Hand-over after the visit to the border patrol.

They need a hand-launched fixed-wing reconnaissance drone: electric, unarmed, with a stabilised camera. Patrols of two carry it, and one of them throws it. They expect to buy 400 a year through the framework contract. It is a premium product: low weight and surviving the landings come before price.

What they asked for:

- Span 1,370 mm at most. Ready to fly with its standard camera, 1,900 g.
- Packed, no piece longer than 750 mm. Put together and taken apart without tools.
- One hour in the air, and a dash of 81 km/h.
- Payload 0.45 kg, camera and its mount included, held in 3 g manoeuvres.
- The camera looks all round without ever having to unwind, from 15 degrees above the horizon to straight down. The picture stays level in banks of up to 35 degrees.
- No runway, net or wheels. It comes down steeply in a clearing, sinking at up to 6 m/s onto firm ground.
- A clumsy landing should not cost them an airframe. The patrol must be able to put it right by hand.
- Their chargers and test benches set the supply at 25.2 V, fully charged, and the drive's rating at 250 W.
- Their own encrypted data radio goes inside: 62 x 32 x 36 mm, 90 g, 12 V, 7 W. It gets hot and needs air.
- It flies in showers and is put down in wet grass.
- Their workshop changes any circuit board in the fuselage with hand tools. A fault in the camera must not take down the radio link.

How it is built, and from what, is open.

**Design reasoning**

## What the throw, the dive and the ground ask

I design for 2.185 kg, my estimate from the parts, because it is above the 1.9 kg asked.

- **Throw.** The wing has 0.12 + 0.19 = 0.31 m². At a lift coefficient of 1.1 it stalls at √(2 × 21.4 / (1.225 × 0.31 × 1.1)) = 10 m/s, or 36 km/h. That is a hard throw, so the propeller must help with about 12 N. It would spin close to the thrower's hand and head, so the autopilot starts it only 0.2 s after its accelerometers have felt the throw end, and only if the satellite receiver then shows over 4 m/s across the ground, which an arm that has stopped without letting go doesn't reach. At 8 m/s the aircraft has then gone 8 × 0.2 = 1.6 m, beyond the arm's reach; the delay and the speed limit are to be tested, also with swings that don't let go.
- **Pull-out.** Full tail throw at 81 km/h gives about (81/36)² = 5 g. I take 5.4 g, which puts about 63 N on the two outer panels.
- **Landing.** The camera hangs lowest and ahead of the centre of gravity, so it meets about 1.5 kg of the mass: ½ × 1.5 × 6² = 27 J.

## Keeping propeller, camera and ground apart

| Question | Chosen | Rejected, and why |
|---|---|---|
| Propeller | Pusher on a pylon, above the tail boom | In the nose, a 229 mm disc reaches about 55 mm below the belly, into the view, and strikes the ground once the payload is off |
| Wing | Three panels: 480 mm and twice 460 mm | Two halves also pack, but a joint in the middle bears over twice the bending |
| Banking | Rudder, with 15° dihedral | Ailerons need two servos in the wing, and leads through joints that must come apart |
| Camera on landing | Its mount rises into the pod on crushable pads | With only 2 mm of give, 27 J means 27 / 0.002 = 13,500 N; a retracting drive adds weight and a motor |

The propeller's tips pass 145 - 114.5 - 14.75 = 16 mm above the boom's socket. An all-moving stabilator turns its trailing edge up by 40° and should hold the aircraft in a deep stall, which gives the steep descent. Whether it stays there, and sinks at no more than 6 m/s, is to be worked out and flown.

## Letting the camera hit first

For landing the ball turns lens aft, with a skid down. The skid stands 2 mm below the tilt motor's housing. Three springy spokes let the ball move 0.8 mm; then its skirt and lug bear on a ring in the housing, which spares the tilt bearings. After 2 mm the housing itself reaches the ground.

The mount floats on four silicone dampers. After 1 mm the rim of the arm's cup lands on a yoke, which drives two expanded polypropylene pads, 32 mm high, against a frame in the pod. Over 22 mm the pads should take about 23 J, a mean of 23 / 0.022 = 1,050 N, peaking near 1,500 N. Housing, arm and cup are one aluminium casting, because that load runs through all three.

A side blow knocks the payload off its magnets. They hold about 60 N, against 0.45 × 9.81 × 3 = 13 N in flight. A foam belly pad then meets the ground.

## Joints that let go

The outer panels push onto cranked steel tubes, 6 × 0.6 mm, and magnets hold them. Each joint sees 31.5 N × 0.22 m = 7 N m, or 560 MPa in the tube, so the steel is hardened.

The centre panel slides aft until three shoulder screws sit in V-shaped catches and a ball plunger clicks. Lift and drag seat it; about 30 N forward frees it. The stabilator slides onto two dowels and is latched by two claws. A snap button holds the boom.

## Six axes and their motors

| Axis | Needed | Available |
|---|---|---|
| Propeller | 0.19 N m at 10,400 rpm = 207 W | 250 W outrunner, direct: 0.19 N m peak, 0.15 rated; two ball bearings |
| Rudder | 6 N × 18 mm = 0.11 N m | 0.38 N m peak, 0.13 rated |
| Stabilator | 12 N × 33 mm = 0.40 N m at 81 km/h | 0.35 × 1.8 = 0.63 N m peak, 0.21 rated |
| Pan, tilt | Imbalance, wind and lead drag, to be tested | 0.05 N m peak, 0.03 rated |
| Roll | Camera only | 0.02 N m peak, 0.012 rated |

At full throttle and standing, the propeller takes all of its motor's peak torque, 0.19 / 0.15 = 1.27 times the rated one; in the dash it takes less. How long the motor bears that, in the throw and the climb after it, is to be worked out and tested; if too briefly, the propeller must be smaller or flatter in pitch. The stabilator passes its servo's rated torque only briefly. In a descent at 46 km/h it needs 0.40 × (46/81)² = 0.13 N m. It turns on a 3 mm steel pin in polymer bushes. The gimbal motors are direct-drive, each on two bearings, with hollow shafts for the leads.

## Power and leads

Six 4 Ah pouch cells in series give 25.2 V full and 6 × 3.7 × 4 = 89 Wh. Speed controller, 5 V supply, payload and radio each have their own fuse, so a camera fault leaves the link alive.

Eighteen cores pass a capsule slip ring in the pan motor's shaft, so pan has no end. A 24-pole spring-pin connector parts with the payload. Servo leads run inside the boom to concentric contacts at its root, which meet at any angle. Radio air enters by louvres in the nose; a hooded baffle and drains stop the rain behind them.

## Materials and processes at 400 a year

| Pieces | Material | Process, and what it asks |
|---|---|---|
| Pod shells, nose | PA6 | Injection moulding; 0.6° draft, walls of 0.9 and 0.75 mm |
| Battery case | ABS V0 | Injection moulding; flame-retardant round the cells |
| Frames, saddle, fin, rudder, ball | PA12 | Nylon powder printing; ways out for the powder, reamed bearing seats |
| Gimbal arm | Aluminium A356 | Investment casting, T6; motor seat reamed |
| Wing and stabilator cores | Foam | Routed; flutes open below |
| Upper covers | Aramid fabric | Formed and trimmed |
| Lower skins, tip ribs, hatch | Phenolic laminate | Laser-cut flat |
| Wing joiners | 42CrMo4 | Bent soft, then hardened |
| Boom socket, motor mount | Aluminium 6061-T6 | Turned and milled |
| Heat plate, nose tray | Aluminium 5052-H32 | Laser-cut |

Moulds are worth making for the large thin shells, which repeat 400 times. The many small, intricate frames are printed. Boom and wing spars are bought carbon tube, the stabilator's spar a carbon rod.

## Closing the pod without burying the boards

The landing frame, mount and firewall go into the left shell; then the right shell is bonded on. The boom socket enters from aft. Power board and autopilot go in afterwards, tipped by 60°, through the battery's bay, and their screws face that opening. Speed controller and airspeed sensor go in under the wing saddle. The gimbal board sits behind the nose and the radio's tray, which two screws each hold. The battery goes in on its thumb screw, and the propeller last, once the electronics are tested and the battery is off its plug again.

## Check against the brief

The lower weight, the tilt's wider range, the thicker pod walls, the thickened spots of the gimbal's casting and the deeper belly pad aren't yet in the model that follows. They hold up its release, and so do the test of the motor's start and the buyer's answers on the camera's view and the battery's board.

| Target | Verdict |
|---|---|
| Span 1,370 mm | Met: 2 × (240 + 460 cos 15°) = 1,369 mm |
| 1,900 g | **Missed**: about 2,185 g estimated. 285 g, and whatever thicker pod walls, a thicker casting and a deeper belly pad add, must come out of wing, tail, gimbal and the rest of the pod, in dearer materials if need be and without moving the balance point aft; where is to be worked out |
| Pieces to 750 mm, no tools | Met: the tail boom is longest, at 657 mm |
| One hour | To be tested: 89 Wh / 75 W estimated cruise = 71 min to empty, 57 with a fifth in reserve; for the hour with that reserve, cruise must take no more than 0.8 × 89 = 71 W, 5% less, which the 13% of weight to be saved should give |
| 81 km/h | To be tested: pitch speed is 152 mm × 10,400/60 = 26 m/s, or 95 km/h |
| 0.45 kg at 3 g | Magnets suffice for a straight pull; the dampers' grip, and throw and stall at full payload, to be tested |
| Camera view | **Partly missed**: pan is endless, tilt runs from 20° up to 90° down and roll 40° each way, but looking aft the tail blocks the view from about 5° up. In a 35° bank the low side is seen only from 15° below the horizon, and straight ahead the roll motor keeps the picture level only down to about 33° below it. The tilt must reach 35 + 15 = 50° up, with leads, landing stop and skid worked out anew. Toward straight down the roll needed passes 90°, so beyond its 40° software in the ground station turns the picture level, which costs its corners. Will the buyer accept the tail in the view aft and, in a bank, the low wing just behind abeam? |
| 6 m/s landing | **Missed**: without the payload the belly pad can't take it, and the pod's walls may not bear it with the payload on; both are to be worked out, then tested by dropping |
| Put right by hand | Joints refit by hand; release forces and damage to be tested |
| 25.2 V, 250 W | Met: 6 × 4.2 = 25.2 V fully charged, and the motor is rated at 250 W |
| Radio, showers | It fits, drawn at its full 62 × 32 × 36 mm; cooling and leakage to be tested, also in wet grass, which can reach the belly's opening round the camera |
| Boards, separate faults | Met for the pod's own boards; the battery's protection board is changed with the pack, if the buyer agrees to that. Branches are fused separately |
| Premium price | Not costed |

The pod's thin walls are the main doubt. They can't bear a steady 1,500 N with the pod held, and rely on the blow being short. Round the landing frame they must be thickened until they bear it; how much is to be worked out, and adds weight. The belly pad is only 7 mm thick and can't absorb a full-speed landing alone; it must be made deeper, by how much drops without the payload must show. On hard ground, small spots of the gimbal's casting may yield; which ones is to be worked out, and they must be thickened. The balance point, 37% of the mean chord, lies far aft, though I estimate it 12% ahead of the neutral point. The extra weight costs launch margin first.

design.py (build123d, millimetres) builds the pieces and their assembly, and ends with product, the parts list, where each made piece names the folder of its shop programs. Its other words: bodies: what moves as one, the first standing still; joins: how the copies of a body hold; joints: a tree, each at 0 in the pose drawn; loops: pins that close a linkage; cables: drawn only; order: each copy with the way it comes from, and how far; show: about six seconds of the product at work; carries: the load of its use; yearly: how many are made in a year; spec: the ratings, loads, sizes and flows of such a product; drives: what moves each axis; tools: tool points with their payload; balances: it walks, flies, swims or balances. Part 1 of 5:

FILE: design.py
"""Hand-launched reconnaissance aircraft: three-panel wing on a pylon, pusher propeller, tube boom, rudder
all-moving stabilator and a three-axis ball camera. x runs forward from the wing's trailing edge, y to the left."""
import functools
import math

from build123d import *


# ---- Throughout
WALL = 1.0  # sintered pieces
SHELL, NOSE_WALL, THIN_RIB = 0.9, 0.75, 0.7
DRAFT = 0.6  # degrees, on all that is moulded
SLANT = math.tan(math.radians(DRAFT))
BOND = 0.1  # glue line
PLAY = 0.3  # on the diameter or width of a seat in a sintered piece
SKIN, CLOTH = 0.1, 0.25  # laminate under wing and stabilator; aramid cloth over them
TAPE, TAPE_LAP = 0.1, 6  # glass tape round the leading edges, from the skin onto the cloth
LEAD_IN = 0.4
SEAM_W, SEAM_H, BEAD_H = 0.8, 0.3, 0.2  # the beads along the shells' seams: width, and height where sintered and where moulded
SMALL_TAP = (2.2, 1.7, 2.5)  # tapping screw, its pilot hole, its clearance hole
LARGE_TAP = (2.9, 2.3, 3.2)
UP, DOWN = (Align.CENTER, Align.CENTER, Align.MIN), (Align.CENTER, Align.CENTER, Align.MAX)

# ---- Heights above the floor
BELLY_Z = 114
BOOM_Z = 129
PROP_Z = 274
WING_Z = 307
TILT_Z = 36

# ---- Wing
AEROFOIL = [(0, 0.24), (0.0125, 0.43), (0.05, 0.66), (0.1, 0.81), (0.2, 0.96), (0.3, 1), (0.45, 0.94), (0.6, 0.79), (0.8, 0.46), (1, 0.06)]  # parts of chord and thickness
NOSE_RUN = 0.06  # part of the chord before the flat underside begins
CHORD, TIP_CHORD, WING_THICK = 250, 185, 0.1
CENTRE_HALF, PANEL, DIHEDRAL = 240, 460, 15
RIB, RIB_RIM, TIP_RIB = 5, 1.5, 1
CENTRE_CORE, OUTER_CORE = (RIB - CENTRE_HALF, CENTRE_HALF - RIB, CHORD), (RIB, PANEL - TIP_RIB, TIP_CHORD)  # from, to, and the chord there
ROOT_FLUTES = [(36, 57.5, 7, 11), (60, 81.5, 11.5, 15.5), (84, 105.5, 15.5, 18.5), (108, 129.5, 19, 21), (132, 153.5, 21.5, 22.5), (156, 177.5, 23, 23),
               (192, 210, 23, 21), (212.5, 230.5, 20.5, 17)]  # from, to and depth at each: vaults of a finger's width, which lighten the shop's dense foam
TIP_FLUTES = [(87, 100, 4, 6.5), (102.5, 115.5, 7, 9), (118, 131, 9.5, 11.5), (133.5, 146.5, 12, 13.5), (149, 162, 14, 15), (164.5, 177.5, 15.5, 16.5), (192, 212, 16.5, 16), (214.5, 234.5, 16, 12.5)]
FLUTE_R, FLUTE_RUN_OUT = 5.1, 10
SPAR_X, SPAR_Z, SPAR_D, SPAR_BORE, SPAR_STOP, OUTER_SPAR = 185, 10, 8, 6.1, 3, 400
JOINER, JOINER_WALL = (6, 55, 18), 0.6  # diameter, leg, bend radius
LOCATOR, LOCATOR_X, LOCATOR_Z, LOCATOR_BOSS = (3, 12, 9), 97, 8, 14
WING_MAGNET, MAGNET_T, WING_MAGNET_X, WING_MAGNET_Z = 8, 3, (145, 210), 11
DOUBLER, DOUBLER_WAIST, DOUBLER_END, DOUBLER_FLARE = 0.2, (145, 200), (118, 211), 157
KEEL_W, KEEL_H, KEEL_WALL, KEEL_FOOT = 16, 16, 1.6, 68
KEEL_FLANGE, KEEL_SLOT = 2, 5  # flanges along its top, with a slot between them for the powder
KEEL_BAR, KEEL_BAR_WALL = (21.3, 50, 10), 1.2  # it fills the width of the fourth flute
WING_SCREW_X, WING_SCREW_Y = (sum(ROOT_FLUTES[3][:2]) / 2, 213), 20
WING_SCREWS = [(WING_SCREW_X[1], 0), (WING_SCREW_X[0], WING_SCREW_Y), (WING_SCREW_X[0], -WING_SCREW_Y)]
WING_SCREW, WING_SCREW_NECK, WING_SCREW_HEAD = (4, 5), (5.5, 2.5), (8.5, 2.4)  # DIN 923: diameter and length of thread, shoulder and head
CATCH_FLARE, CATCH_RUN, CATCH_RAMP, CATCH_BLOCK = 40, 7, 10, (16, 16)  # half the V's angle, the wing's way out of it, and the ramp beyond
PLUNGER, PLUNGER_X, PLUNGER_BALL, PLUNGER_STROKE, PLUNGER_PRESSED, PLUNGER_INSERT = (8, 16), 135, 4.5, 1.5, 0.6, 8
RIDGE_H, RIDGE_W, RIDGE_ANGLE, RIDGE_RUN = 1, 6, 30, 0.6  # the ball rests on the front flank of a ridge under the keel, so far from its crest

# ---- Saddle
SADDLE_T, SADDLE_FOOT, SADDLE_TOP, SADDLE_LAND = 6, (30, 234), (32, 244), 1  # half width and front end, below and above; the upright land round its rim
SADDLE_MID, SADDLE_GAP = 105, 0.3  # the wing stands so far off the rim, clamped between plunger and hoods
SADDLE_SCREWS = [(x, side * y) for x, y in ((30, 24), (SADDLE_MID, 25), (SPAR_X, 8)) for side in (1, -1)]
SADDLE_SEAT, SADDLE_PAD, SADDLE_EYE, SADDLE_RIM = 3, (24, 30, 1), 5, (75, 7)

# ---- Pod, with z from the belly; rows are x, half width, bottom, top and corner radius
REAR_ROWS = [(3, 2.6, 0, 110, 2.3), (30, 13.5, 0, 112, 5.5), (57, 23.5, 0, 115, 7.5), (84, 31.5, 0, 119, 8), (111, 36.5, 0, 124, 8), (138, 39, 0, 127, 8), (165, 40, 0, 128, 8)]
FRONT_ROWS = [(165, 40, 0, 128, 8), (360, 46, 0, 128, 8)]
NOSE_ROWS = [(360, 46, 0, 128, 8), (392, 43.5, 3, 124, 8), (424, 38, 9.5, 114, 8), (456, 29, 21, 98, 7), (489, 14, 40, 77, 5)]
TAIL_X, CONE_X, BAY_X0, BAY_X1, NOSE_X = 3, 84, 165, 360, 489  # ends of the pod's four sections
LIP, NOSE_LIP, LIP_T = 5, 9, 0.8  # of the front bulkhead
BOOM_AXIS, PROP_AXIS = BOOM_Z - BELLY_Z, PROP_Z - BELLY_Z
NOSE_SCREWS, NOSE_SCREW_Z, NOSE_PAD = [(365, 22), (365, -22)], 128.2, 6
KEEL_SEAM_X, CHEEK_SEAM = 75, [(372, 13), (394, 40), (418, 57), (450, 61), (486, 52)]  # end of the seam under the pod's tail; x and z of that on the nose's sides
BAFFLE_X, BAFFLE_T, BAFFLE_WINDOW, BAFFLE_HOOD, DRAIN_D = 455, 0.8, (28, 48, 58), 13, 3  # the window's width, bottom and top
FORMERS = [(52, 15, 5, 100, 14), (SADDLE_MID, 30.5, 11, 110, 24), (BAY_X0, 34, 12, 121, 8)]  # x, and its window's half width, bottom, top and corner radius
BELLY_PAD_X, BELLY_PAD_T, PAD_CELL = (88, 270), 7, (16, 4, 3.5)  # it lies flush, in the pod's colour; its cells' size, walls and depth
FINGERS, FINGER = [(70, 0), (215, BELLY_PAD_T), (215, 128), (320, 128)], (3, 2, 5)  # x and skin of the ribs that reach into the other shell; their reach, height and stagger

# ---- Battery
COVER, COVER_Z = (173, 90, 0.8), 59
PACK_X, PACK_Z = 261.5, 75  # the case stands high behind its cover, above the gimbal's stroke
CASE, CASE_WALL, CASE_R, GUIDE_Y = (165, 53.6), 0.9, 0.5, -27  # at its mouth; the bay's walls reach in so far
CASE_FLOOR, TAIL_FLOOR, TAIL_STEP = 16, -29, -47  # the case is deep at the front, where the cells balance the tail, and behind the plug only backs the cover
CELL, CELLS, CELL_X, CELL_TAB = (80, 50, 9.3), 6, 40, (9, 0.3, 9, 13)  # tab: width, thickness, length, offset
GUARD, GUARD_GAP, GUARD_SLOT = (48, 54, 1.6), 6, 20  # the protection board, with the cells' tabs through its slots; the length of its guides
PLUG_X, PLUG, PLUG_PITCH, SHROUD = -32.5, (10.2, 5.2, 12.4), 5, (12, 7, 8)  # Amass XT30
PLUG_FLOAT, PLUG_SHORT, FUNNEL, CARRIER_FLANGE = 1, 1, (1.2, 1.5), (22, 12, 1.5)  # the plug floats so far each way, and stops so far short of its socket's floor
RAIL_LIP = (10, 4, 1)  # over the carrier's flange
LATCH_BOSS, LATCH_BOSS_D, LATCH_SEAT, LATCH_RIB, LATCH_TUBE = 25, 14, 43.5, 33, 8.6  # the thumb screw stands on the left wall
THUMB_SCREW, THUMB_COLLAR, THUMB_HEAD = (6, 25), (12, 10), (24, 5)  # as DIN 464: diameter and length of each
LATCH_POST = (1.5, 5)  # thickness and height of the two posts beside it
CLIP, CLIP_Y = (5, 11, 0.7), 26.4  # DIN 6799: groove, outside, thickness

# ---- Boards and radio: all
BOARD_T, BOARD_R = 1.6, 3
POWER_BOARD, POWER_AT = (62, 56), (210, 32.6, PACK_Z)
POWER_HOLES = [(x, y) for x in (-22, 21) for y in (-18, 15)]  # well inside the battery's bay, for a straight driver; off centre, so that the board fits one way
INLET_X = PACK_X + PLUG_X - POWER_AT[0]
PILOT_BOARD, PILOT_AT, PILOT_HOLES = (60, 58), (303, 34, 78), (30.5, 30.5)
GIMBAL_BOARD, GIMBAL_BOARD_AT, GIMBAL_HOLES = (70, 54), (364, 0, 57), (62, 46)
PILOT_GROMMET, PILOT_GROMMET_D = 1.5, 4
BOARD_SWING, BOARD_SWING_Y, BOARD_SHIFT = 60, 20, 10  # power board and autopilot pass the battery's bay tipped by so many degrees, about a line level with their lower edge, and so far forward
POWER_SOCKETS = {"J2": ("top", 3, 2), "J3": ("right", 12, 8), "J4": ("top", 17.5, 6), "J5": ("top", -14, 2)}  # edge, place along it, pins
PILOT_SOCKETS = {"J1": ("left", 12, 8), "J2": ("left", -14, 6), "J3": ("top", -19, 2), "J4": ("top", -6, 4), "J5": ("top", 12, 5), "J6": ("right", 14, 3), "J7": ("right", 0, 7)}
GIMBAL_SOCKETS = {"J1": ("top", 21.5, 8), "J2": ("top", -21.5, 4), "J3": ("bottom", 19.5, 6), "J4": ("bottom", 6.5, 6), "J5": ("bottom", -6.5, 6), "J6": ("bottom", -20, 7), "J7": ("top", 0, 3)}
EDGES = {"top": (0, 1), "bottom": (0, -1), "left": (-1, 0), "right": (1, 0)}
TRAY, TRAY_Z, TRAY_SCREWS = (90, 38, 0.8), 96, [(372, 13), (372, -13)]
RAIL_X, RAIL_Y, RAIL_T = (440, 452.5), (16.5, 20.5), 1.5  # the nose's baffle carries the tray's front end
LOUVRE, LOUVRE_Z, LOUVRE_PITCH = (22, 1.4), 90, 3.2
GNSS, GNSS_X = (28, 28, 9), 392
RADIO, RADIO_X, RADIO_SCREWS = (62, 32, 36), 421, [(-8, 11), (22, -11)]
AERIAL, AERIAL_X, AERIAL_Z = (10, 70, 0.6), 347, 84

# ---- Cables: all
SUPPLY_D, PHASE_D, BUNDLE_D, CORE_D = 2.4, 1.8, 1.3, 0.9
CABLE_BEND, SOCKET_RISE, GIMBAL_PITCH = 3.6, 2.2, 1.2  # bending radius in diameters; a socket's middle above its board; leads side by side in the pan shaft

# ---- Pylon; rows are x, half width at the top and at the propeller's axis, and depth below that axis
PYLON_ROWS = [(0, 25, 21.5, 21.5), (34, 28.5, 24.5, 24.5), (68, 29.5, 26.5, 26.5), (102, 29.5, 26.5, 26.5), (136, 27, 24, 25), (170, 18.5, 16, 22), (205, 2.4, 2.2, 17)]
PYLON_TOP = WING_Z - SADDLE_T - BELLY_Z
NECK = [(5, 1.4), (30, 7), (60, 12), (100, 15), (150, 12), (180, 6.5), (197, 1.6)]  # x and half width
NECK_Z = (100, 152)
DUCT_X, DUCT_D, DAM_X, DAM_Z = 135, 13, 143, 142  # the cables' way up; a dam keeps the rain from it
INLET, INLET_AT, NECK_DRAIN_AT = (16, 5), (156, 135), (146, 129.5)
PYLON_SEAM_X, PYLON_TIP = 85, 1.5
PYLON_OPENING, SADDLE_BOSS = [(36, 20), (132, 19), (176, 10)], (5.4, 8)  # x and half width under the saddle
HEAT_SEAT_Z, HEAT_SHELF, HEAT_SEAT_W, HEAT_POST, HEAT_TOE = 156, 5, 14, (5, 6), (1.5, 1.2)  # the controller's two seats; a toe's reach under its shelf, and its thickness
HEAT_PLATE, HEAT_EAR, HEAT_PLATE_Z = (72, 24, 0.5), (7, 8), HEAT_SEAT_Z + WALL  # an ear's length, and its width at the end
HEAT_PLATE_X, HEAT_SHELF_X = (FORMERS[0][0] + FORMERS[1][0]) / 2, (FORMERS[1][0] - FORMERS[0][0]) / 2  # its seats lie on two formers, so far from its middle
HEAT_SCREW_X, HEAT_PEG, HEAT_PEG_Y, HEAT_SLIP = 32, (2.4, 1.8), 4.5, 0.8  # the rear screw and peg stand in slots, longer by so much
PYLON_RIB_Y, FIREWALL_T, FIREWALL_RIM, FIREWALL_STOP = 19, 1.6, 4, 20.5
ESC, ESC_LEAD_Z, BULLET, BULLET_Y = (46, 24, 8), 3.5, (2, 5), (-2, -5.5, -9)  # with three sockets for the motor's leads
PITOT, PITOT_X, PITOT_BODY, STATIC_X = (3, 1, 32), 200, (6, 4, 9), 20  # diameter, bore, length
AIR_SENSOR, AIR_SENSOR_X, NIPPLE_L, NIPPLE_PITCH = (16, 14, 10), 164, 5, 5
SENSOR_SHELF, SENSOR_CHEEK = (152, 172), (168, 3)  # x of the shelf's ends; x and height of the ribs beside the sensor
SENSOR_LEAF, SENSOR_BARB = (8, 4), (0.6, 2)  # how far a leaf lies along the sensor, and y of its free edge; its barb's height and lead-in
HOSE, HOSE_X = (4.5, 2.5, 20), 173  # its bore stretches over the nipples

# ---- Propeller drive, with z aft from the motor's mounting face
MOTOR_X = 16
MOTOR_D, MOTOR_H, MOTOR_BASE, MOTOR_FOOT, MOTOR_STATOR, MOTOR_STACK, MOTOR_STUD = 28, 32, 25.6, 4, 22, 16, 21
MOTOR_HOLES = [(8, 0), (-8, 0), (0, 9.5), (0, -9.5)]  # 16 x 19 cross, M3
COWL_D, COWL_END, MOUNT_D, MOUNT_BORE, MOUNT_FLOOR = 42, 30, 39, 37.4, 3
MOUNT_SCREW_R, VENT_R, VENT_D, MOUNT_EYE = 16.3, 13.5, 8, 8
BACKPLATE_T, BACKPLATE_FLANGE, BACKPLATE_PILOT, BACKPLATE_BORE, BACKPLATE_HOLES, SPINNER_SCREW_R = 3, 1, 39.8, 5.05, (12.5, 8), 16
SPINNER_L, SPINNER_SEAT = 39, 9
PROP_HUB, PROP_PITCH, PROP_ANGLE = (14, 10), 152, 27
BLADE = [(5, 8, 6), (20, 12, 4), (40, 19, 3), (62, 21, 2.4), (85, 17, 1.8), (104, 10.5, 1.3), (114.5, 3, 0.7)]  # radius, chord, thickness

# ---- Boom
BOOM_D, BOOM_WALL, BOOM_ROOT, BOOM_END = 26, 0.5, 18, -586
SOCKET_D, SOCKET_SEAT, SOCKET_BORE, SOCKET_X = 29.5, 28, 26.1, (-46, 2, 20, 23)  # mouth, shoulder, floor, end
SLEEVE_R, SLEEVE_END, SLEEVE_TAPER = 16, 40, (3, 8)
SEAT_ARCHES, SEAT_ARCH = (12, 21.5), (2.4, 36)  # ribs over the socket: x, thickness and top
BUTTON_X, BUTTON_D, BUTTON_DISH = -36, 6, (12, 1.1)  # on the left, behind and below the propeller
COUPLER_D, COUPLER_L, COUPLER_RINGS, COUPLER_PIN = 16, 6, (0, 2.3, 4.6, 6.9), (1, 0.6)  # concentric contacts meet at any angle and up to 0.7 off centre
KEY_W, SOCKET_KEY_R, BOOM_NOTCH = 4, 10, 3  # keys set the socket in the pod and the tail fitting in the boom

# ---- Fin and rudder, from the hinge line on the boom's axis
HINGE_X = -565
FIN_SECTION = [(0.04, 0.42), (0.12, 0.7), (0.27, 0.93), (0.42, 1), (0.7, 0.88), (1, 0.55)]  # parts of chord and thickness
FIN_H, FIN_ROOT, FIN_TIP, FIN_REAR, FIN_WALL = 199, (149, 16.5), (78, 11), 4.5, 0.8  # leading edge and thickness
FIN_RIBS = (67, 115, 162)  # a seam runs round each
FIN_FOOT_SEAM, FIN_SEAMS = 27, (0.1, 0.35, 0.5, 0.65, 0.8)  # one more round the foot, and from it five to the top, at these parts of the chord
FIN_OUTLET, FIN_OUTLET_Z = (14, 4), (57, 78, 105, 126, 152, 174)  # ways out for the powder, behind the rudder's nose
FIN_PEGS = [(68, 10, 7.5), (122, 5, 0)]  # x, diameter, bore
RUDDER_Z, RUDDER_CHORD, RUDDER_R, RUDDER_EDGE = 31, 36, 3.5, 1
LUG_Z, LUG_H, LUG_HOLE, HINGE_PIN = (38, 187), 5, 2.1, (2, 16)

# ---- Servos and linkages: all
SERVO, SERVO_UP, SERVO_DOWN, SERVO_AXIS = (22.8, 12.2), 6.8, 15.9, 6.1
SERVO_EARS, SERVO_PITCH, SERVO_EAR_T, SERVO_COLLAR, SERVO_SPLINE = 32.3, 27.8, 2.5, 4, 4.8
SERVO_MID = SERVO_AXIS - SERVO[0] / 2
ARM_R, ARM_INNER_R, ARM_T, ARM_PLANE = 14, 11, 1.5, 14.25  # the rudder takes the arm's outer hole, the stabilator the inner one
RUDDER_SERVO, STAB_SERVO, STAB_ARM_LEAN = (48, 2, 33.5), (88, 11.5, 26), 30
HATCH, HATCH_AT, HATCH_SCREWS = (55, 38, 0.8), (47.5, 35), [(25, 25), (68, 48)]
PLUG_BAY, LEAD_SLOT, LEAD_GROOVE = ((60.5, 73.5), (18, 43)), ((53, 61), (18, 26)), (1.4, 3)  # x and z of the openings under the hatch; depth and width of a groove for the stabilator servo's lead
SERVO_SOCKET, SERVO_PLUG, SERVO_SOCKET_AT = (5.8, 3.2, 6.5), (4.2, 2.2, 4), [(63.8, -3.5, 24), (70.2, -3.5, 24)]  # 3 poles at 1.25
HATCH_Y = RUDDER_SERVO[1] + SERVO[1] / 2
SERVO_PAD, SERVO_PAD_AT, SERVO_PAD_GAP = (12, 16, 1.5), (46, 29), 1  # foam that presses the rudder servo against its hatch
CLEVIS_L, CLEVIS_PIN, HORN_HOLE, ROD_START, ROD_THREAD, ROD_WIRE = 18.5, 1.5, 1.6, 13, 9, 1.8
CLEVIS_SLOT = 9

# ---- Stabilator, from its pivot
PIVOT_X = -596
STAB_HALF, STAB_NOSE, STAB_CHORD, STAB_TIP_CHORD, STAB_THICK, STAB_APEX_R, STAB_DROP = 218, 28, 144, 95, 0.09, 100, 6
STAB_CLOTH_Y = 22
STAB_FLUTE_Y, STAB_FLUTE_R = (25, 213), 3  # flutes as in the wing, with closed ends
STAB_ROOT_FLUTES = [(-88, -63, 3, 7), (-61, -36, 7.5, 10), (-30, -16, 10.5, 11), (-14, 0, 11, 10.5), (2, 19, 10, 7.5)]
STAB_TIP_FLUTES = [(-54, -46, 1.5, 3), (-44, -36, 3, 4.5), (-30, -13, 5, 6.5), (-11, 6, 7, 7), (8, 21, 7, 5)]
NOTCH_HALF, NOTCH_X, NOTCH_R = 18, -18.2, 2.5
CHEEK_GAP, CHEEK_T, CHEEK_X, CRADLE_BAR, CRADLE_HALF, CRADLE_H = 13.55, 2.5, 6, 5, 14.5, 11
HORN_R, HORN_LEAN, HORN_SHELF = 20, 20, (7.2, 3)  # height and thickness of its crank
ROOT_BLOCK, ROOT_POCKETS = (26, 31, 13.2), [(-24.5, 9), (-39.5, 6)]  # x and length of the pockets in its underside
DOWEL, DOWEL_Y, DOWEL_Z, DOWEL_BOSS, DOWEL_FIT = (3, 28), 11, 6.8, (6.5, 5), 0.05  # tight by so much in the cradle, and free by so much in the root
CLAW, CLAW_Y, CLAW_BARB, CLAW_ANGLES = (19, 2.6, 5.6), 5.3, 0.8, (50, 25)  # length to the barb, thickness, height; the barb's holding and leading flanks
STAB_SPAR, STAB_SPAR_X, STAB_SPAR_Z = (3, 400), -33, 2.5
PIVOT_PIN, PIVOT_HEAD, PIVOT_CLIP = (3, 33.6), (5, 1), (2.3, 6, 0.6)  # clip as DIN 6799: groove, outside, thickness
BUSH = (4.5, 5, 7.5, 0.75)  # seat, length, flange, its thickness
FITTING_HALF, FITTING_END_R = 12.6, 15.5

# ---- Gimbal, from the point where its pan and tilt axes cross
GIMBAL_X = 317
LARGE_MOTOR = dict(d=35, h=16, foot=4.5, stator=28, tube=17, race=15, wide=4, pilot=12, shaft=10, bore=8.4, screw=2.5, foot_r=10, bell_r=9.5)  # 2804
SMALL_MOTOR = dict(d=23, h=14, foot=4, stator=18, tube=10, race=8, wide=2.5, pilot=8, shaft=5, bore=3.5, screw=2, foot_r=8.5, bell_r=6.5)  # 1804
PLATE_T, PLATE_H, PLATE_ARM, DAMPER_H, DAMPER_NECK, DAMPER_SPAN = 1.5, 4.2, 10, 7.5, 4.5, (66, 32)
PAN_FOOT, BASE_R, BASE_H, BASE_MAGNET_SPAN = 82.5, 23, 13, (16.6, 31.2)
BASE_PEGS, BASE_PEG_H = [(17, 6), (-17, 3.5)], 3  # y and diameter, unequal so that the payload fits one way
CONTACTS, CONTACT_GRID, CONTACT_PIN, CONTACT_PAD = (21, 8.5, 3.5), (2.54, 2.54, 8, 3), (0.9, 0.5), 2.2  # the payload's connector: a pin finds its pad 1.1 off centre
RECEPTACLE_H = 3
PAYLOAD_BOARD, PAYLOAD_HOLES, PAYLOAD_SOCKETS, PAYLOAD_MOUTH = (38, 20), (0, 14), (30.6, 10), 12.7  # four sockets under the board open toward the pan shaft
PAN_LEAD_AT, LEADS_DROP = (7.5, -5), 1.5  # the pan motor's lead comes up here, and all run so far under the board
SLIP_RING, SLIP_HEAD, SLIP_ROTOR, SLIP_BLADE = (7.9, 22), (11, 8.8, 4), (6, 1), (3, 4.5)  # body; head with two flats; the rotor's neck and its blade
LANDING_PAD, LANDING_PAD_Y, LANDING_GAP = (48, 13, 32), 32.5, 1  # the mount has room to rise by 22
YOKE_T, YOKE_TIP, YOKE_BORE, YOKE_BEAM = 4.5, 2.5, 49, (2.4, 11.5, 20)  # its cross beams' thickness, height and level half length
SILL_Y, SILL_T, SILL_REAR, SILL_SPIGOT = 26, 1.1, 41, 6  # box beams along the pod's walls take the pads
SILL_STRUT, SILL_STRUT_Y, SILL_OUTLET = 0.8, (33, 39), 4  # a slanted wall in each beam: its thickness, and y at floor and roof; the powder's way out
SILL_WEB, SILL_WINDOW = 1.2, (62, 3.5, 33.5, 14)  # the web behind the beams; its window's width, bottom, top and corner radius
TILT_RANGE, ROLL_RANGE = (-20, 90), (-40, 40)
TILT_STOP_R, TILT_STOP, TILT_PEG, TILT_STOP_CLEAR = 22.5, (6, 5, 8), 4, 13  # the lug's radius and size, the cap's peg, and degrees between them at the range's end
CUP_R, CUP_Z, CUP_CLEAR = 28.5, (53, 80), 2.5
CUP_END_R, CUP_SEAM, CUP_FULL_Z = 20, (26, 62), 76  # its end face; radius and z of the seam round it; where it reaches its full width
CAST_WALL, ARM_WALL, CUP_POST_R, CUP_RIB_Z, FORK_Z = 1.2, 1.5, 3.7, 64, 61.5
ARM_BLEND, ARM_CORNER, ARM_FOOT_Z, ARM_DECK_Z, ARM_COVER = 9, 12, 30.5, 49.5, 1
ARM_WELL, ARM_LEAD_WAY = (14, -26.5, -15), (4, -25, -17.5)  # half width, and from y to y: the hollow in the arm's top, and the hole in its floor
BUMP_GAP, BUMP_R, BUMP_SKIRT, BUMP_LIP, BUMP_LUG, BUMP_LUG_R, BUMP_SEAT = 0.8, 27.5, 2.6, 3, 3.5, 30.3, 32.2  # a long lug behind a lip takes a landing off the tilt bearings
BUMP_ARC, BUMP_ENTRY = (-78, 32), 120  # the lug's ends from straight down, and the tilt at which it goes in, 30 degrees outside the range
HUB_R, SPOKE, SPOKE_R, SPOKE_TURN, BALL_RIM = 13.6, (3, 3, 11), (17, 25), 110, 28.8  # three springy spokes: width, from and to above the motor, and radii
ARM_ROWS = [(16, 26, -41.5), (25, 21.5, -41.5), (34, 18, -40), (44, 16, -36), (53, 16.5, -31), (62, 19, -27), (70, 20, -24)]  # z, half width, outer face
ARM_PORT, ARM_PORT_Y, ARM_PORT_Z, CAP_BUTTON, BALL_PORT, BALL_PORT_Y = (7, 3), -40.2, 38, 7, (9, 5, 1.5), -2  # a blind port in the arm, a button on the cap, and a blind port beside the lens
RING_Y, RING_R, WEB_Y, WEB_T, WEB_R, CAP_RECESS = (-43, -15.3), (28, 34), -30.5, 2, 23, 1.8
DISH_KNEE, DISH_WINDOW = (22.5, 1.7), (20, 27.5)  # radius and thickness where the web's back turns into the dish; from z to z, the leads' window in them
HEEL, GUSSET, GUSSET_ANGLES = (12, 30), (1.5, 31.5), (83, 103, 123, 143)  # thickness and radius at the top of each; degrees both ways from straight down
GUSSET_EDGE, GUSSET_H = [(19.5, 0), (26, 2.8)], 7  # radius and height above the web: heel and gussets stay clear of the ball's stop and skirt
CAP_Y, CAP_TOP_R, CAP_SEAT, CAP_SEAMS, CAP_PILOT_R = -54, 11, -47.5, 6, 26.2
BALL_R, BALL_Y, BALL_FLOOR, BALL_WALL, DOME_Y = 31, 32, 2, 1.2, 54
BALL_RIB, BALL_RIB_ARC = 5, (-48, 70)  # a rib lies over each of the skid's
BALL_END = WEB_Y + LARGE_MOTOR["h"]
SKID, SKID_Y, SKID_ARC = 5, (-12, 33), (-26, 46)  # it stands 2 proud of the tilt motor's housing
SKID_SOLE, SKID_RIB, SKID_CELLS = 1.8, 1.6, 3
LENS_Y, BEZEL_X, BEZEL_D, BEZEL_SEAT, BEZEL_H, BEZEL_FRONT = 30, 25, 44, 41, 5, 31
BEZEL_RIM, BEZEL_SPIGOT, BEZEL_BORE, WINDOW_SEAT = 1.5, 3, 30, BEZEL_H - 1
BEZEL_SCREW_R, BEZEL_SCREW_SEAT, BEZEL_SCREW_WELL = 18, 1.2, 4.5
DOME_SCREW_R, DOME_SCREW_SEAT, DOME_SPIGOT = 13.5, 2.5, 2
WINDOW, APERTURE = (26, 1.5), 23
ROLL_X, ROLL_SEAT = -23, -26  # the roll axis lies inside the ball
CARRIER, CARRIER_POST, CAMERA_HOLES = (25, 2), (4.4, 4), 20
CARRIER_EAR, CARRIER_RADII = (3, 5), (2, 6, 0.5)  # reach and height of its two ears; radii at its lower corners, the ears' roots and their tips
ROLL_STOP, ROLL_STOP_CLEAR = (8, 3), 4  # width and thickness of the lug that the ears meet, so many degrees beyond the range


def frame(origin, z, x=None):
    """A place with its z and x along the given directions."""
    return Plane(origin, x_dir=x, z_dir=z).location


def spanwise(y):
    """The plane across the span at y, with x forward and its own y up."""
    return Plane.XZ.offset(-y)


def box_between(x, y, z):
    with BuildPart() as box:
        with Locations((sum(x) / 2, sum(y) / 2, sum(z) / 2)):
            Box(abs(x[1] - x[0]), abs(y[1] - y[0]), abs(z[1] - z[0]))
    return box.part


def corners(size):
    return sorted({(i * size[0] / 2, j * size[1] / 2) for i in (-1, 1) for j in (-1, 1)})


def circle_of(radius, count, start=0):
    return [(radius * math.cos(a), radius * math.sin(a)) for a in (math.radians(start + 360 * k / count) for k in range(count))]


def sector(inner, outer, start, end):
    """Part of a ring, between two radii and two angles."""
    with BuildSketch() as piece:
        with BuildLine():
            CenterArc((0, 0), (inner + outer) / 2, start, end - start)
        trace(line_width=outer - inner)
    return piece.sketch


def turned(points):
    """A ring about z through (radius, z) points."""
    with BuildPart() as ring:
        with BuildSketch(Plane.XZ):
            Polygon(*points, align=None)
        revolve(axis=Axis.Z)
    return ring.part


def mirrored(shape):
    with BuildPart() as other:
        add(shape.mirror(Plane.XZ))
    return other.part


# ======== Wing
def upper_side(chord, thick, nose, grow=0):
    """The top of a section from its leading edge at x = nose, or a line so much outside it."""
    ends = dict(tangents=((0, 1), (-1, -2.1 * thick)), tangent_scalars=(1, 1))
    with BuildLine():
        side = Spline([(nose - f * chord, h * thick * chord) for f, h in AEROFOIL], **ends)
        if grow:
            side = Spline([side @ u + (side % u).rotate(Axis.Z, -90) * grow for u in ((k / 16) ** 2 for k in range(17))], **ends)
    return side


def under_nose(chord, tip):
    """The points that shape the leading edge's underside, from the flat to the tip."""
    return (tip.X - NOSE_RUN * chord, 0), (tip.X - 0.2 * NOSE_RUN * chord, 0), (tip.X, 0.3 * tip.Y), tip


def aerofoil(chord, thick, nose, y):
    """A flat-bottomed section at y."""
    top = upper_side(chord, thick, nose)
    chin = under_nose(chord, top @ 0)
    with BuildSketch(spanwise(y)) as section:
        with BuildLine():
            add(top)
            Polyline(top @ 1, (nose - chord, 0), chin[0])
            Bezier(*chin)
        make_face()
    return section.sketch


def flute(sizes, y, radius=FLUTE_R):
    rear, front, rear_depth, front_depth = sizes
    with BuildSketch(spanwise(y)) as section:
        Polygon((rear, -FLUTE_RUN_OUT), (front, -FLUTE_RUN_OUT), (front, front_depth), (rear, rear_depth), align=None)
        if radius:
            fillet(section.vertices().sort_by(Axis.Y)[-2:], radius)
    return section.sketch


def wing_core(start, end, end_chord, end_flutes):
    """A foam core with its flutes and its spar groove."""
    with BuildPart() as core:
        loft([aerofoil(CHORD, WING_THICK, CHORD, start), aerofoil(end_chord, WING_THICK, CHORD, end)], ruled=True)
        for inner, outer in zip(ROOT_FLUTES, end_flutes):
            loft([flute(inner, start), flute(outer, end)], ruled=True, mode=Mode.SUBTRACT)
        with BuildSketch(spanwise(start)):
            with Locations((SPAR_X, 0)):
                SlotCenterToCenter(2 * SPAR_Z, SPAR_D + BOND, rotation=90)
        extrude(amount=start - end, mode=Mode.SUBTRACT)
    return core.part


def make_centre_core():
    with BuildPart() as core:
        add(wing_core(*CENTRE_CORE, ROOT_FLUTES))
        with BuildSketch():  # the keel's bed
            with Locations((sum(WING_SCREW_X) / 2, 0)):
                SlotCenterToCenter(WING_SCREW_X[1] - WING_SCREW_X[0], KEEL_W + 2 * BOND)
        extrude(amount=KEEL_H, mode=Mode.SUBTRACT)
    return core.part


@functools.cache
def make_left_core():
    return wing_core(*OUTER_CORE, TIP_FLUTES)


def make_right_core():
    return mirrored(make_left_core())


def panel(start, end, end_chord, chord=CHORD, thick=WING_THICK, nose=CHORD):
    """The two end sections of a covered surface, each as chord, thickness, leading edge and y."""
    return (chord, thick, nose, start), (end_chord, thick, nose, end)


CENTRE_PANEL, OUTER_PANEL = panel(*CENTRE_CORE), panel(*OUTER_CORE)
STAB_PANEL = panel(STAB_CLOTH_Y, STAB_HALF, STAB_TIP_CHORD, STAB_CHORD - (STAB_CHORD - STAB_TIP_CHORD) * STAB_CLOTH_Y / STAB_HALF, STAB_THICK, STAB_NOSE)


def cloth_place(sections, side=1):
    """The plane through a core's leading and trailing edges, on which its cloth is trimmed."""
    (nose, tail), (far_nose, _) = ([Vector(front - f * chord, side * y, h * thick * chord) for f, h in (AEROFOIL[0], AEROFOIL[-1])] for chord, thick, front, y in sections)
    return frame(tail, (nose - tail).cross((far_nose - nose) * side), nose - tail)


def cloth_section(chord, thick, nose, y):
    inner, outer = upper_side(chord, thick, nose), upper_side(chord, thick, nose, CLOTH)
    with BuildSketch(spanwise(y)) as section:
        with BuildLine():
            add([inner, outer])
            Line(inner @ 0, outer @ 0)
            Line(inner @ 1, outer @ 1)
        make_face()
    return section.sketch


def top_cloth(sections):
    into = cloth_place(sections).inverse()
    with BuildPart() as cloth:
        loft([into * cloth_section(*section) for section in sections], ruled=True)
    return cloth.part


def make_centre_cloth():
    return top_cloth(CENTRE_PANEL)


def make_left_cloth():
    return top_cloth(OUTER_PANEL)


def make_right_cloth():
    return mirrored(make_left_cloth())


def make_centre_skin():
    with BuildPart() as skin:
        with BuildSketch():
            Rectangle(CHORD * (1 - NOSE_RUN), 2 * CENTRE_HALF, align=(Align.MIN, Align.CENTER))
            with Locations(WING_SCREWS):
                Circle(WING_SCREW_NECK[0] / 2 + LEAD_IN, mode=Mode.SUBTRACT)
            with Locations((PLUNGER_X - CATCH_RUN / 2, 0)):  # the plunger's ball runs on the keel
                SlotCenterToCenter(CATCH_RUN, RIDGE_W + 1, mode=Mode.SUBTRACT)
        extrude(amount=SKIN)
    return skin.part


def make_outer_skin():
    with BuildPart() as skin:
        with BuildSketch():
            Polygon((0, 0), (CHORD * (1 - NOSE_RUN), 0), (CHORD - NOSE_RUN * TIP_CHORD, PANEL), (CHORD - TIP_CHORD, PANEL), (0, RIB), align=None)
        extrude(amount=SKIN)
    return skin.part


def make_spar_doubler():
    half = [(DOUBLER_END[0], CENTRE_HALF), (DOUBLER_WAIST[0], DOUBLER_FLARE), (DOUBLER_WAIST[0], -DOUBLER_FLARE), (DOUBLER_END[0], -CENTRE_HALF)]
    other = [(DOUBLER_END[1], -CENTRE_HALF), (DOUBLER_WAIST[1], -DOUBLER_FLARE), (DOUBLER_WAIST[1], DOUBLER_FLARE), (DOUBLER_END[1], CENTRE_HALF)]
    with BuildPart() as doubler:
        with BuildSketch():
            Polygon(*half, *other, align=None)
        extrude(amount=DOUBLER)
    return doubler.part


def make_tip_rib():
    with BuildPart() as rib:
        extrude(aerofoil(TIP_CHORD, WING_THICK, CHORD, 0), TIP_RIB, dir=(0, 1, 0))
    return rib.part


MITRE = Plane.XZ.rotated((DIHEDRAL / 2, 0, 0))  # the face on which two joint ribs meet


@functools.cache
def make_joint_rib_a():
    with BuildPart() as hollow:
        with BuildSketch(spanwise(-RIB)):
            add(Plane.XZ.to_local_coords(aerofoil(CHORD, WING_THICK, CHORD, 0)))
            offset(amount=-RIB_RIM)
            with Locations((SPAR_X, SPAR_Z)):
                Rectangle(SPAR_D + 6, 4 * SPAR_Z, mode=Mode.SUBTRACT)
            with Locations([((a[1] + b[0]) / 2, 0) for a, b in (ROOT_FLUTES[1:3], ROOT_FLUTES[3:5])]):
                Rectangle(3, CHORD, mode=Mode.SUBTRACT)
        extrude(amount=-RIB)
        split(bisect_by=MITRE.offset(WALL), keep=Keep.TOP)
    with BuildPart() as rib:
        extrude(aerofoil(CHORD, WING_THICK, CHORD, -RIB), RIB, dir=(0, 1, 0))
        add(hollow.part, mode=Mode.SUBTRACT)
        with BuildSketch(Plane.XZ):
            with Locations((LOCATOR_X, LOCATOR_Z)):
                Circle(LOCATOR[0] / 2 + 1.6)
        extrude(amount=LOCATOR_BOSS)
        with BuildSketch(MITRE):
            with Locations([(x, WING_MAGNET_Z) for x in WING_MAGNET_X]):
                Circle(WING_MAGNET / 2 + WALL)
        extrude(amount=MAGNET_T + WALL)
        split(bisect_by=MITRE, keep=Keep.TOP)
        with Locations(MITRE), Locations([(x, WING_MAGNET_Z) for x in WING_MAGNET_X]):
            Cylinder((WING_MAGNET + PLAY) / 2, MAGNET_T, align=UP, mode=Mode.SUBTRACT)
        with Locations(frame((SPAR_X, -RIB, SPAR_Z), (0, -1, 0))):
            CounterBoreHole(JOINER[0] / 2 + LEAD_IN, (SPAR_D + PLAY) / 2, RIB - SPAR_STOP)
        with Locations(frame((LOCATOR_X, -0.6, LOCATOR_Z), (0, 1, 0))):
            CounterSinkHole((LOCATOR[0] + PLAY) / 2, LOCATOR[0] / 2 + 1.4, counter_sink_angle=90)
    return rib.part


def make_joint_rib_b():
    return mirrored(make_joint_rib_a())


def cranked_rod(d, leg, radius, wall=None):
    """A rod or tube along y, bent up by the dihedral at its middle."""
    angle = math.radians(DIHEDRAL)
    with BuildPart() as rod:
        with BuildLine(Plane.YZ) as path:
            FilletPolyline((-leg, 0), (0, 0), (leg * math.cos(angle), leg * math.sin(angle)), radius=radius)
        with BuildSketch(spanwise(-leg)):
            Circle(d / 2)
            if wall:
                Circle(d / 2 - wall, mode=Mode.SUBTRACT)
        sweep(path=path.line)
        chamfer([face.outer_wire().edge() for face in rod.faces().filter_by(GeomType.PLANE)], LEAD_IN)
    return rod.part


def make_wing_joiner():
    """Hardened, it bears 13 N m; a pull-out at 5.4 g asks 7."""
    return cranked_rod(*JOINER, JOINER_WALL)


def make_locating_pin():
    return cranked_rod(*LOCATOR)


RIDGE_SLOPE = math.radians(RIDGE_ANGLE)
RIDGE_X = PLUNGER_X - PLUNGER_BALL / 2 * math.sin(RIDGE_SLOPE) - RIDGE_RUN
PLUNGER_BALL_Z = RIDGE_RUN * math.tan(RIDGE_SLOPE) - RIDGE_H - PLUNGER_BALL / 2 * math.cos(RIDGE_SLOPE)
PLUNGER_Z = PLUNGER_BALL_Z + PLUNGER_BALL / 2 + PLUNGER_PRESSED - PLUNGER_STROKE


def make_wing_keel():
    """It rings the spar and takes the three wing screws and the plunger's ball. Its feet fill the groove under the spar, where the saddle's rim bears in a landing."""
    (rear, front), flank = WING_SCREW_X, RIDGE_H / math.tan(RIDGE_SLOPE)
    with BuildPart() as keel:
        with BuildSketch() as plan:
            with Locations(((rear + front) / 2, 0)):
                SlotCenterToCenter(front - rear, KEEL_W)
            with Locations((rear - KEEL_WALL, 0)):
                Rectangle(KEEL_BAR[0], KEEL_BAR[1], mode=Mode.SUBTRACT)
        extrude(amount=KEEL_H)
        with Locations((rear, 0, 0)):
            Box(*KEEL_BAR, align=UP)
        with BuildSketch(Plane.XY.offset(KEEL_WALL)) as pockets:
            add(plan.sketch)
            offset(amount=-KEEL_WALL)
            with Locations((front, 0)):
                Circle(5, mode=Mode.SUBTRACT)
                Rectangle(4, KEEL_W, mode=Mode.SUBTRACT)
            with Locations((SPAR_X, 0)):
                Rectangle(SPAR_D + 2 * KEEL_WALL, KEEL_W, mode=Mode.SUBTRACT)
        extrude(amount=KEEL_H - KEEL_WALL - KEEL_FLANGE, mode=Mode.SUBTRACT)
        with BuildSketch(Plane.XY.offset(KEEL_WALL)):
            add(pockets.sketch_local)
            Rectangle(2 * CHORD, KEEL_SLOT, mode=Mode.INTERSECT)
        extrude(amount=KEEL_H, mode=Mode.SUBTRACT)
        with BuildSketch(Plane.XY.offset(KEEL_BAR_WALL)):
            with Locations((rear, 0)):
                Rectangle(KEEL_BAR[0] - 2 * KEEL_WALL, KEEL_BAR[1] - 2 * KEEL_BAR_WALL)
            with Locations(WING_SCREWS[1:]):
                Circle(4.5, mode=Mode.SUBTRACT)
                Rectangle(KEEL_BAR[0], 2, mode=Mode.SUBTRACT)
        extrude(amount=KEEL_H, mode=Mode.SUBTRACT)
        with BuildSketch(Plane.XZ):
            Polygon((RIDGE_X - flank, 0), (RIDGE_X, -RIDGE_H), (RIDGE_X + flank, 0), align=None)
        extrude(amount=RIDGE_W / 2, both=True)
        with Locations((SPAR_X, 0, 0)):
            Box(SPAR_D - BOND, KEEL_FOOT, SPAR_Z - 2.5, align=UP)
        with Locations(frame((SPAR_X, 0, SPAR_Z), (0, 1, 0))):
            Hole((SPAR_D + PLAY) / 2)
        with Locations([frame((x, y, 0), (0, 0, -1)) for x, y in WING_SCREWS]):
            CounterBoreHole(2.25, 2.5, 6, KEEL_H)  # M4 heat-set inserts
    return keel.part


def saddle_outline(half, front, z, inset=0):
    with BuildSketch(Plane.XY.offset(z)) as outline:
        with BuildLine():
            Polyline((front - half, half - inset), (inset, half - inset), (inset, inset - half), (front - half, inset - half))
            ThreePointArc((front - half, inset - half), (front - inset, 0), (front - half, half - inset))
        make_face()
    return outline.sketch

def wing_catch(play):
    """Room for a wing screw: its head bears under a hood, its shoulder in a V that opens forward. A ramp beyond throws the wing clear."""
    seat, wide, flare = (WING_SCREW_NECK[0] + play) / 2, WING_SCREW_HEAD[0] + 1, math.radians(CATCH_FLARE)
    hood, floor, foot = -WING_SCREW_NECK[1], -WING_SCREW_NECK[1] - WING_SCREW_HEAD[1] - PLAY, CATCH_RUN + wide / 2
    touch = (-seat * math.sin(flare), seat * math.cos(flare))
    mouth = touch[0] + (wide / 2 - touch[1]) / math.tan(flare)
    with BuildPart() as room:
        with Locations((0, 0, floor)):
            Cylinder(wide / 2, hood - floor, align=UP)
        with BuildSketch(Plane.XZ):  # the hood's edge is eased, so that the head draws the wing down onto the plunger
            Polygon((0, floor), (foot, floor), (foot + CATCH_RAMP, 0), (mouth, 0), (mouth, hood + 2 * LEAD_IN), (0, hood), align=None)
        extrude(amount=wide / 2, both=True)
        with BuildSketch():
            Circle(seat)
            Polygon(touch, (touch[0], -touch[1]), (mouth, -wide / 2), (mouth, wide / 2), align=None)
        extrude(amount=hood)
    return room.part


def make_wing_saddle():
    """The wing is pushed aft until the plunger clicks. With 21 N the ball then holds the three heads against their hoods, as the lift does, and the rear shoulders in their Vs.
    The seat has no play, and bears 0.5 N m of roll in level flight before the rim helps. About 30 N forward knocks the wing off."""
    (rear, front), (pad_l, pad_w, pad_t), top = WING_SCREW_X, SADDLE_PAD, -SKIN - SADDLE_GAP
    with BuildPart() as hollow:
        extrude(saddle_outline(*SADDLE_FOOT, WALL - SADDLE_T, 1.6), SADDLE_T)
        with BuildSketch(Plane.XY.offset(-SADDLE_T)):
            with Locations([(x, 0) for x in (SADDLE_SCREWS[0][0], SADDLE_MID)]):
                Rectangle(2, 4 * SADDLE_FOOT[0])
            with Locations(((SADDLE_MID + SADDLE_FOOT[1]) / 2, 0)):
                Rectangle(SADDLE_FOOT[1] - SADDLE_MID, 2)
            with Locations((SPAR_X, 0)):  # spine from the front screws to the front catch
                Rectangle(front - SPAR_X, CATCH_BLOCK[0], align=(Align.MIN, Align.CENTER))
            with Locations([(x - 2, y) for x, y in WING_SCREWS]):
                Rectangle(*CATCH_BLOCK)
            with Locations((PLUNGER_X, 0), (SPAR_X, 0)):
                Rectangle(6, 4 * SADDLE_FOOT[0])
            with Locations([(PLUNGER_X, side * SADDLE_FOOT[0]) for side in (-1, 1)]):  # the rim is thicker from the middle screws to the spar
                Ellipse(*SADDLE_RIM)
            with Locations(SADDLE_SCREWS):
                Rectangle(8.4, 10)
        extrude(amount=2 * SADDLE_T, mode=Mode.SUBTRACT)
    with BuildPart() as saddle:
        loft([saddle_outline(*SADDLE_FOOT, -SADDLE_T), saddle_outline(*SADDLE_TOP, top - SADDLE_LAND), saddle_outline(*SADDLE_TOP, top)], ruled=True)
        add(hollow.part, mode=Mode.SUBTRACT)
        with BuildSketch(Plane.XY.offset(-SADDLE_T)):  # pad under the front catch
            with Locations((front + 4.5, 0)):
                RectangleRounded(pad_l, pad_w, 11)
        extrude(amount=-pad_t)
        with Locations((PLUNGER_X, 0, PLUNGER_Z)):
            Cylinder(PLUNGER[0] / 2 + 3, PLUNGER_INSERT + 0.8, align=DOWN)
            CounterBoreHole(PLUNGER[0] / 2 + 0.2, PLUNGER[0] / 2 + 0.5, PLUNGER_INSERT)  # M8 heat-set insert
        add(box_between((PLUNGER_X - PLUNGER[0], DOUBLER_WAIST[0]), (-RIDGE_W, RIDGE_W), (PLUNGER_Z, 0)), mode=Mode.SUBTRACT)  # the ridge's way
        add(box_between((DOUBLER_WAIST[0] - 0.5, DOUBLER_WAIST[1] + CATCH_RUN + 0.5), (-CHORD, CHORD), (top - DOUBLER, 0)), mode=Mode.SUBTRACT)
        with Locations(WING_SCREWS[1:]):
            add(wing_catch(0), mode=Mode.SUBTRACT)
        with Locations(WING_SCREWS[0]):
            add(wing_catch(PLAY), mode=Mode.SUBTRACT)
            Hole(SADDLE_EYE / 2)
        with Locations([(x, y, 0) for x, y in SADDLE_SCREWS]):
            CounterBoreHole(LARGE_TAP[2] / 2, 3, SADDLE_SEAT)
    return saddle.part


# ======== Pod
def stretch(rows, k, column):
    """How much a wall's thickness grows across the pod where that column of the rows slopes."""
    a, b = rows[max(k - 1, 0)], rows[min(k + 1, len(rows) - 1)]
    return math.hypot(1, (b[column] - a[column]) / (b[0] - a[0]))


def crowned(x, half, bottom, top, radius, start=None):
    """A section across the pod at x, whose top and bottom fall away from the middle by the draft. With start, it is the left half from that y."""
    side = [(half, bottom + half * SLANT), (half, top - half * SLANT)]
    rest = [(start, top - start * SLANT), (start, bottom + start * SLANT)] if start else [(0, top), *[(-y, z) for y, z in side[::-1]], (0, bottom)]
    with BuildSketch(Plane.YZ.offset(x)) as section:
        Polygon(*side, *rest, align=None)
        columns = section.vertices().group_by(Axis.X)
        fillet(columns[-1] if start else columns[0] + columns[-1], radius)
    return section.sketch


def hull_section(rows, k, inset, start=None):
    x, half, bottom, top, radius = rows[k]
    half, bottom, top = half - inset * stretch(rows, k, 1), bottom + inset * stretch(rows, k, 2), top - inset * stretch(rows, k, 3)
    return crowned(x, half, bottom, top, min(radius - inset, 0.85 * half), start)


def hull(rows, inset=0, rear=None, front=None, start=None):
    """The pod's body through the rows, so much inside its skin, cut off at rear and front."""
    with BuildPart() as body:
        loft([hull_section(rows, k, inset, start) for k in range(len(rows))], ruled=len(rows) == 2)
        if rear is not None:
            split(bisect_by=Plane.YZ.offset(rear), keep=Keep.TOP)
        if front is not None:
            split(bisect_by=Plane.YZ.offset(front), keep=Keep.BOTTOM)
    return body.part


def window(x, width, z0, z1, radius=8, y=0):
    with BuildSketch(Plane.YZ.offset(x)) as opening:
        with Locations((y, (z0 + z1) / 2)):
            RectangleRounded(width, z1 - z0, radius)
    return opening.sketch


def rib(x, z, y=0):
    """A rib, shelf or boss in the left shell, between two x and two z at its edge y. It grows by the draft toward the wall."""
    with BuildPart() as block:
        with BuildSketch(spanwise(y)):
            with Locations((sum(x) / 2, sum(z) / 2)):
                Rectangle(abs(x[1] - x[0]), abs(z[1] - z[0]))
        extrude(amount=FRONT_ROWS[1][1] + 2 - y, dir=(0, 1, 0), taper=-DRAFT)
    return block.part


def about(middle, size=THIN_RIB):
    return middle - size / 2, middle + size / 2


def end_face(x, way):
    """The drafted plane that ends the left shell at x, facing that way."""
    return Plane((x, 0, 0), z_dir=(way, SLANT, 0))


def pylon_section(k, inset, start):
    x, top_half, half, depth = PYLON_ROWS[k]
    top_half, half, low = top_half - inset * stretch(PYLON_ROWS, k, 1), half - inset * stretch(PYLON_ROWS, k, 2), PROP_AXIS - depth + inset
    top, fall = PYLON_TOP - max(inset, 0), SLANT * (inset > 0)  # the saddle's seat is flat
    with BuildSketch(Plane.YZ.offset(x)) as section:
        with BuildLine():
            Polyline((half, PROP_AXIS), (top_half, top - top_half * fall), (start, top - start * fall), (start, low), (0, low))
            Bezier((0, low), (half / 2, low), (half, (PROP_AXIS + 2 * low) / 3), (half, PROP_AXIS))
        make_face()
    return section.sketch


def pylon(inset, start):
    """The left half of the pylon's body, from y = start."""
    with BuildPart() as body:
        loft([pylon_section(k, inset, start) for k in range(len(PYLON_ROWS))])
    return body.part


def neck(inset):
    side = [(x, half - inset) for x, half in NECK]
    side[0], side[-1] = (side[0][0] + inset, side[0][1] + 0.2 * inset), (side[-1][0] - inset, side[-1][1] + 0.2 * inset)
    with BuildPart() as body:
        with BuildSketch(Plane.XY.offset(NECK_Z[0])):
            with BuildLine():
                left = Spline(side)
                TangentArc(left @ 1, (side[-1][0], -side[-1][1]), tangent=left % 1)
                TangentArc(left @ 0, (side[0][0], -side[0][1]), tangent=-(left % 0))
                Spline([(x, -y) for x, y in side])
            make_face()
        extrude(amount=NECK_Z[1] - NECK_Z[0])
    return body.part


FLANK_ANGLE = math.degrees(math.atan2(FRONT_ROWS[1][1] - FRONT_ROWS[0][1], BAY_X1 - BAY_X0))
FLANK_Y = FRONT_ROWS[0][1] + (PACK_X - BAY_X0) * math.tan(math.radians(FLANK_ANGLE))
FLANK = Plane(Pos(0, -FLANK_Y, 0) * Rot(0, 0, -FLANK_ANGLE) * Rot(90, 0, 0))  # the pod's right side, from the battery's middle
PACK = Pos(PACK_X, 0, PACK_Z)
RIGHTWARD, LEFTWARD = Rot(90, 0, 0), Rot(-90, 0, 0)
POWER_PLACE, PILOT_PLACE = Pos(POWER_AT) * RIGHTWARD, Pos(PILOT_AT) * RIGHTWARD
BOARD_POSTS = [place * Pos(x, y) for place, holes in ((POWER_PLACE, POWER_HOLES), (PILOT_PLACE * Pos(0, 0, -PILOT_GROMMET), corners(PILOT_HOLES))) for x, y in holes]
GIMBAL_BOARD_PLACE = frame(GIMBAL_BOARD_AT, (1, 0, 0), (0, 1, 0))
SILL_Z = (CUP_Z[1] + LANDING_GAP + YOKE_T + LANDING_PAD[2] + TILT_Z - BELLY_Z, PACK_Z - CASE[1] / 2 - PLAY - SHELL)
COVER_PLACE = Pos(PACK_X, 0, COVER_Z) * FLANK.location
MOTOR_IN_POD, FIREWALL_X = frame((MOTOR_X, 0, PROP_AXIS), (-1, 0, 0), (0, -1, 0)), MOTOR_X + MOUNT_FLOOR
SLEEVE = frame((0, 0, BOOM_AXIS), (1, 0, 0), (0, -1, 0))


@functools.cache
def pod_outside():
    """The left half of pod, neck and pylon, as a solid."""
    (narrow, long), shoulder, (rear, front) = SLEEVE_TAPER, SOCKET_X[1], BELLY_PAD_X
    with BuildPart() as sleeve:
        with Locations(SLEEVE):
            add(turned([(0, shoulder - 1), (SLEEVE_R, shoulder - 1), (SLEEVE_R, SLEEVE_END), (SLEEVE_R - narrow, SLEEVE_END + long), (0, SLEEVE_END + long)]))
        split(bisect_by=end_face(shoulder, -1), keep=Keep.BOTTOM)
    with BuildPart() as seam:
        add(pylon(-BEAD_H, -1.5))
        add(box_between(about(PYLON_SEAM_X, SEAM_W), (-CHORD, CHORD), (NECK_Z[0], PYLON_TOP - SEAM_W)), mode=Mode.INTERSECT)
    with BuildPart() as outside:
        add([hull(REAR_ROWS, start=-1), hull(FRONT_ROWS, start=-1)])
        for k, row in enumerate(REAR_ROWS):
            if row[0] in (CONE_X, BAY_X0):
                extrude(hull_section(REAR_ROWS, k, -BEAD_H, -1.5), SEAM_W / 2, both=True)
        add([sleeve.part, pylon(0, -1)])
        add(neck(0))
        add([seam.part, box_between((SLEEVE_END, KEEL_SEAM_X), about(0, SEAM_W), (-BEAD_H, SHELL))])
        split(bisect_by=Plane.XZ, keep=Keep.BOTTOM)
        split(bisect_by=end_face(BOND / 10, -1), keep=Keep.BOTTOM)
        split(bisect_by=end_face(BAY_X1 - BOND / 10, 1), keep=Keep.BOTTOM)
        add(rib((rear - BOND, front + BOND), (-1, BELLY_PAD_T + BOND / 2), -1), mode=Mode.SUBTRACT)
    return outside.part


def former(x, *opening):
    """A ring across the pod. The first two run on up the neck, and lead the wing's lift into the side walls."""
    with BuildPart() as ring:
        add(rib(about(x), (-1, HEAT_SEAT_Z - SHELL if x < BAY_X0 else FRONT_ROWS[0][3] - SHELL / 2), -1))
        extrude(crowned(x, *opening, -3), 2, both=True, mode=Mode.SUBTRACT)
    return ring.part


def sensor_leaf():
    """With its twin and the shelf it is the airspeed sensor's clip: the sensor slides forward under it onto the hoses, and the barb drops in behind. It is"""
    (long, y), (barb, lead) = SENSOR_LEAF, SENSOR_BARB
    with BuildPart() as leaf:
        with BuildSketch(spanwise(y)):
            with Locations((AIR_SENSOR_X - AIR_SENSOR[0] / 2, PROP_AXIS + (AIR_SENSOR[2] + PLAY) / 2)):
                Polygon((0, 0), (long, 0), (long, THIN_RIB), (-barb - lead, THIN_RIB), (-barb - lead, 0), (-barb, -barb), align=None)
        extrude(amount=FRONT_ROWS[1][1] - y, dir=(0, 1, 0), taper=-DRAFT)
    return leaf.part
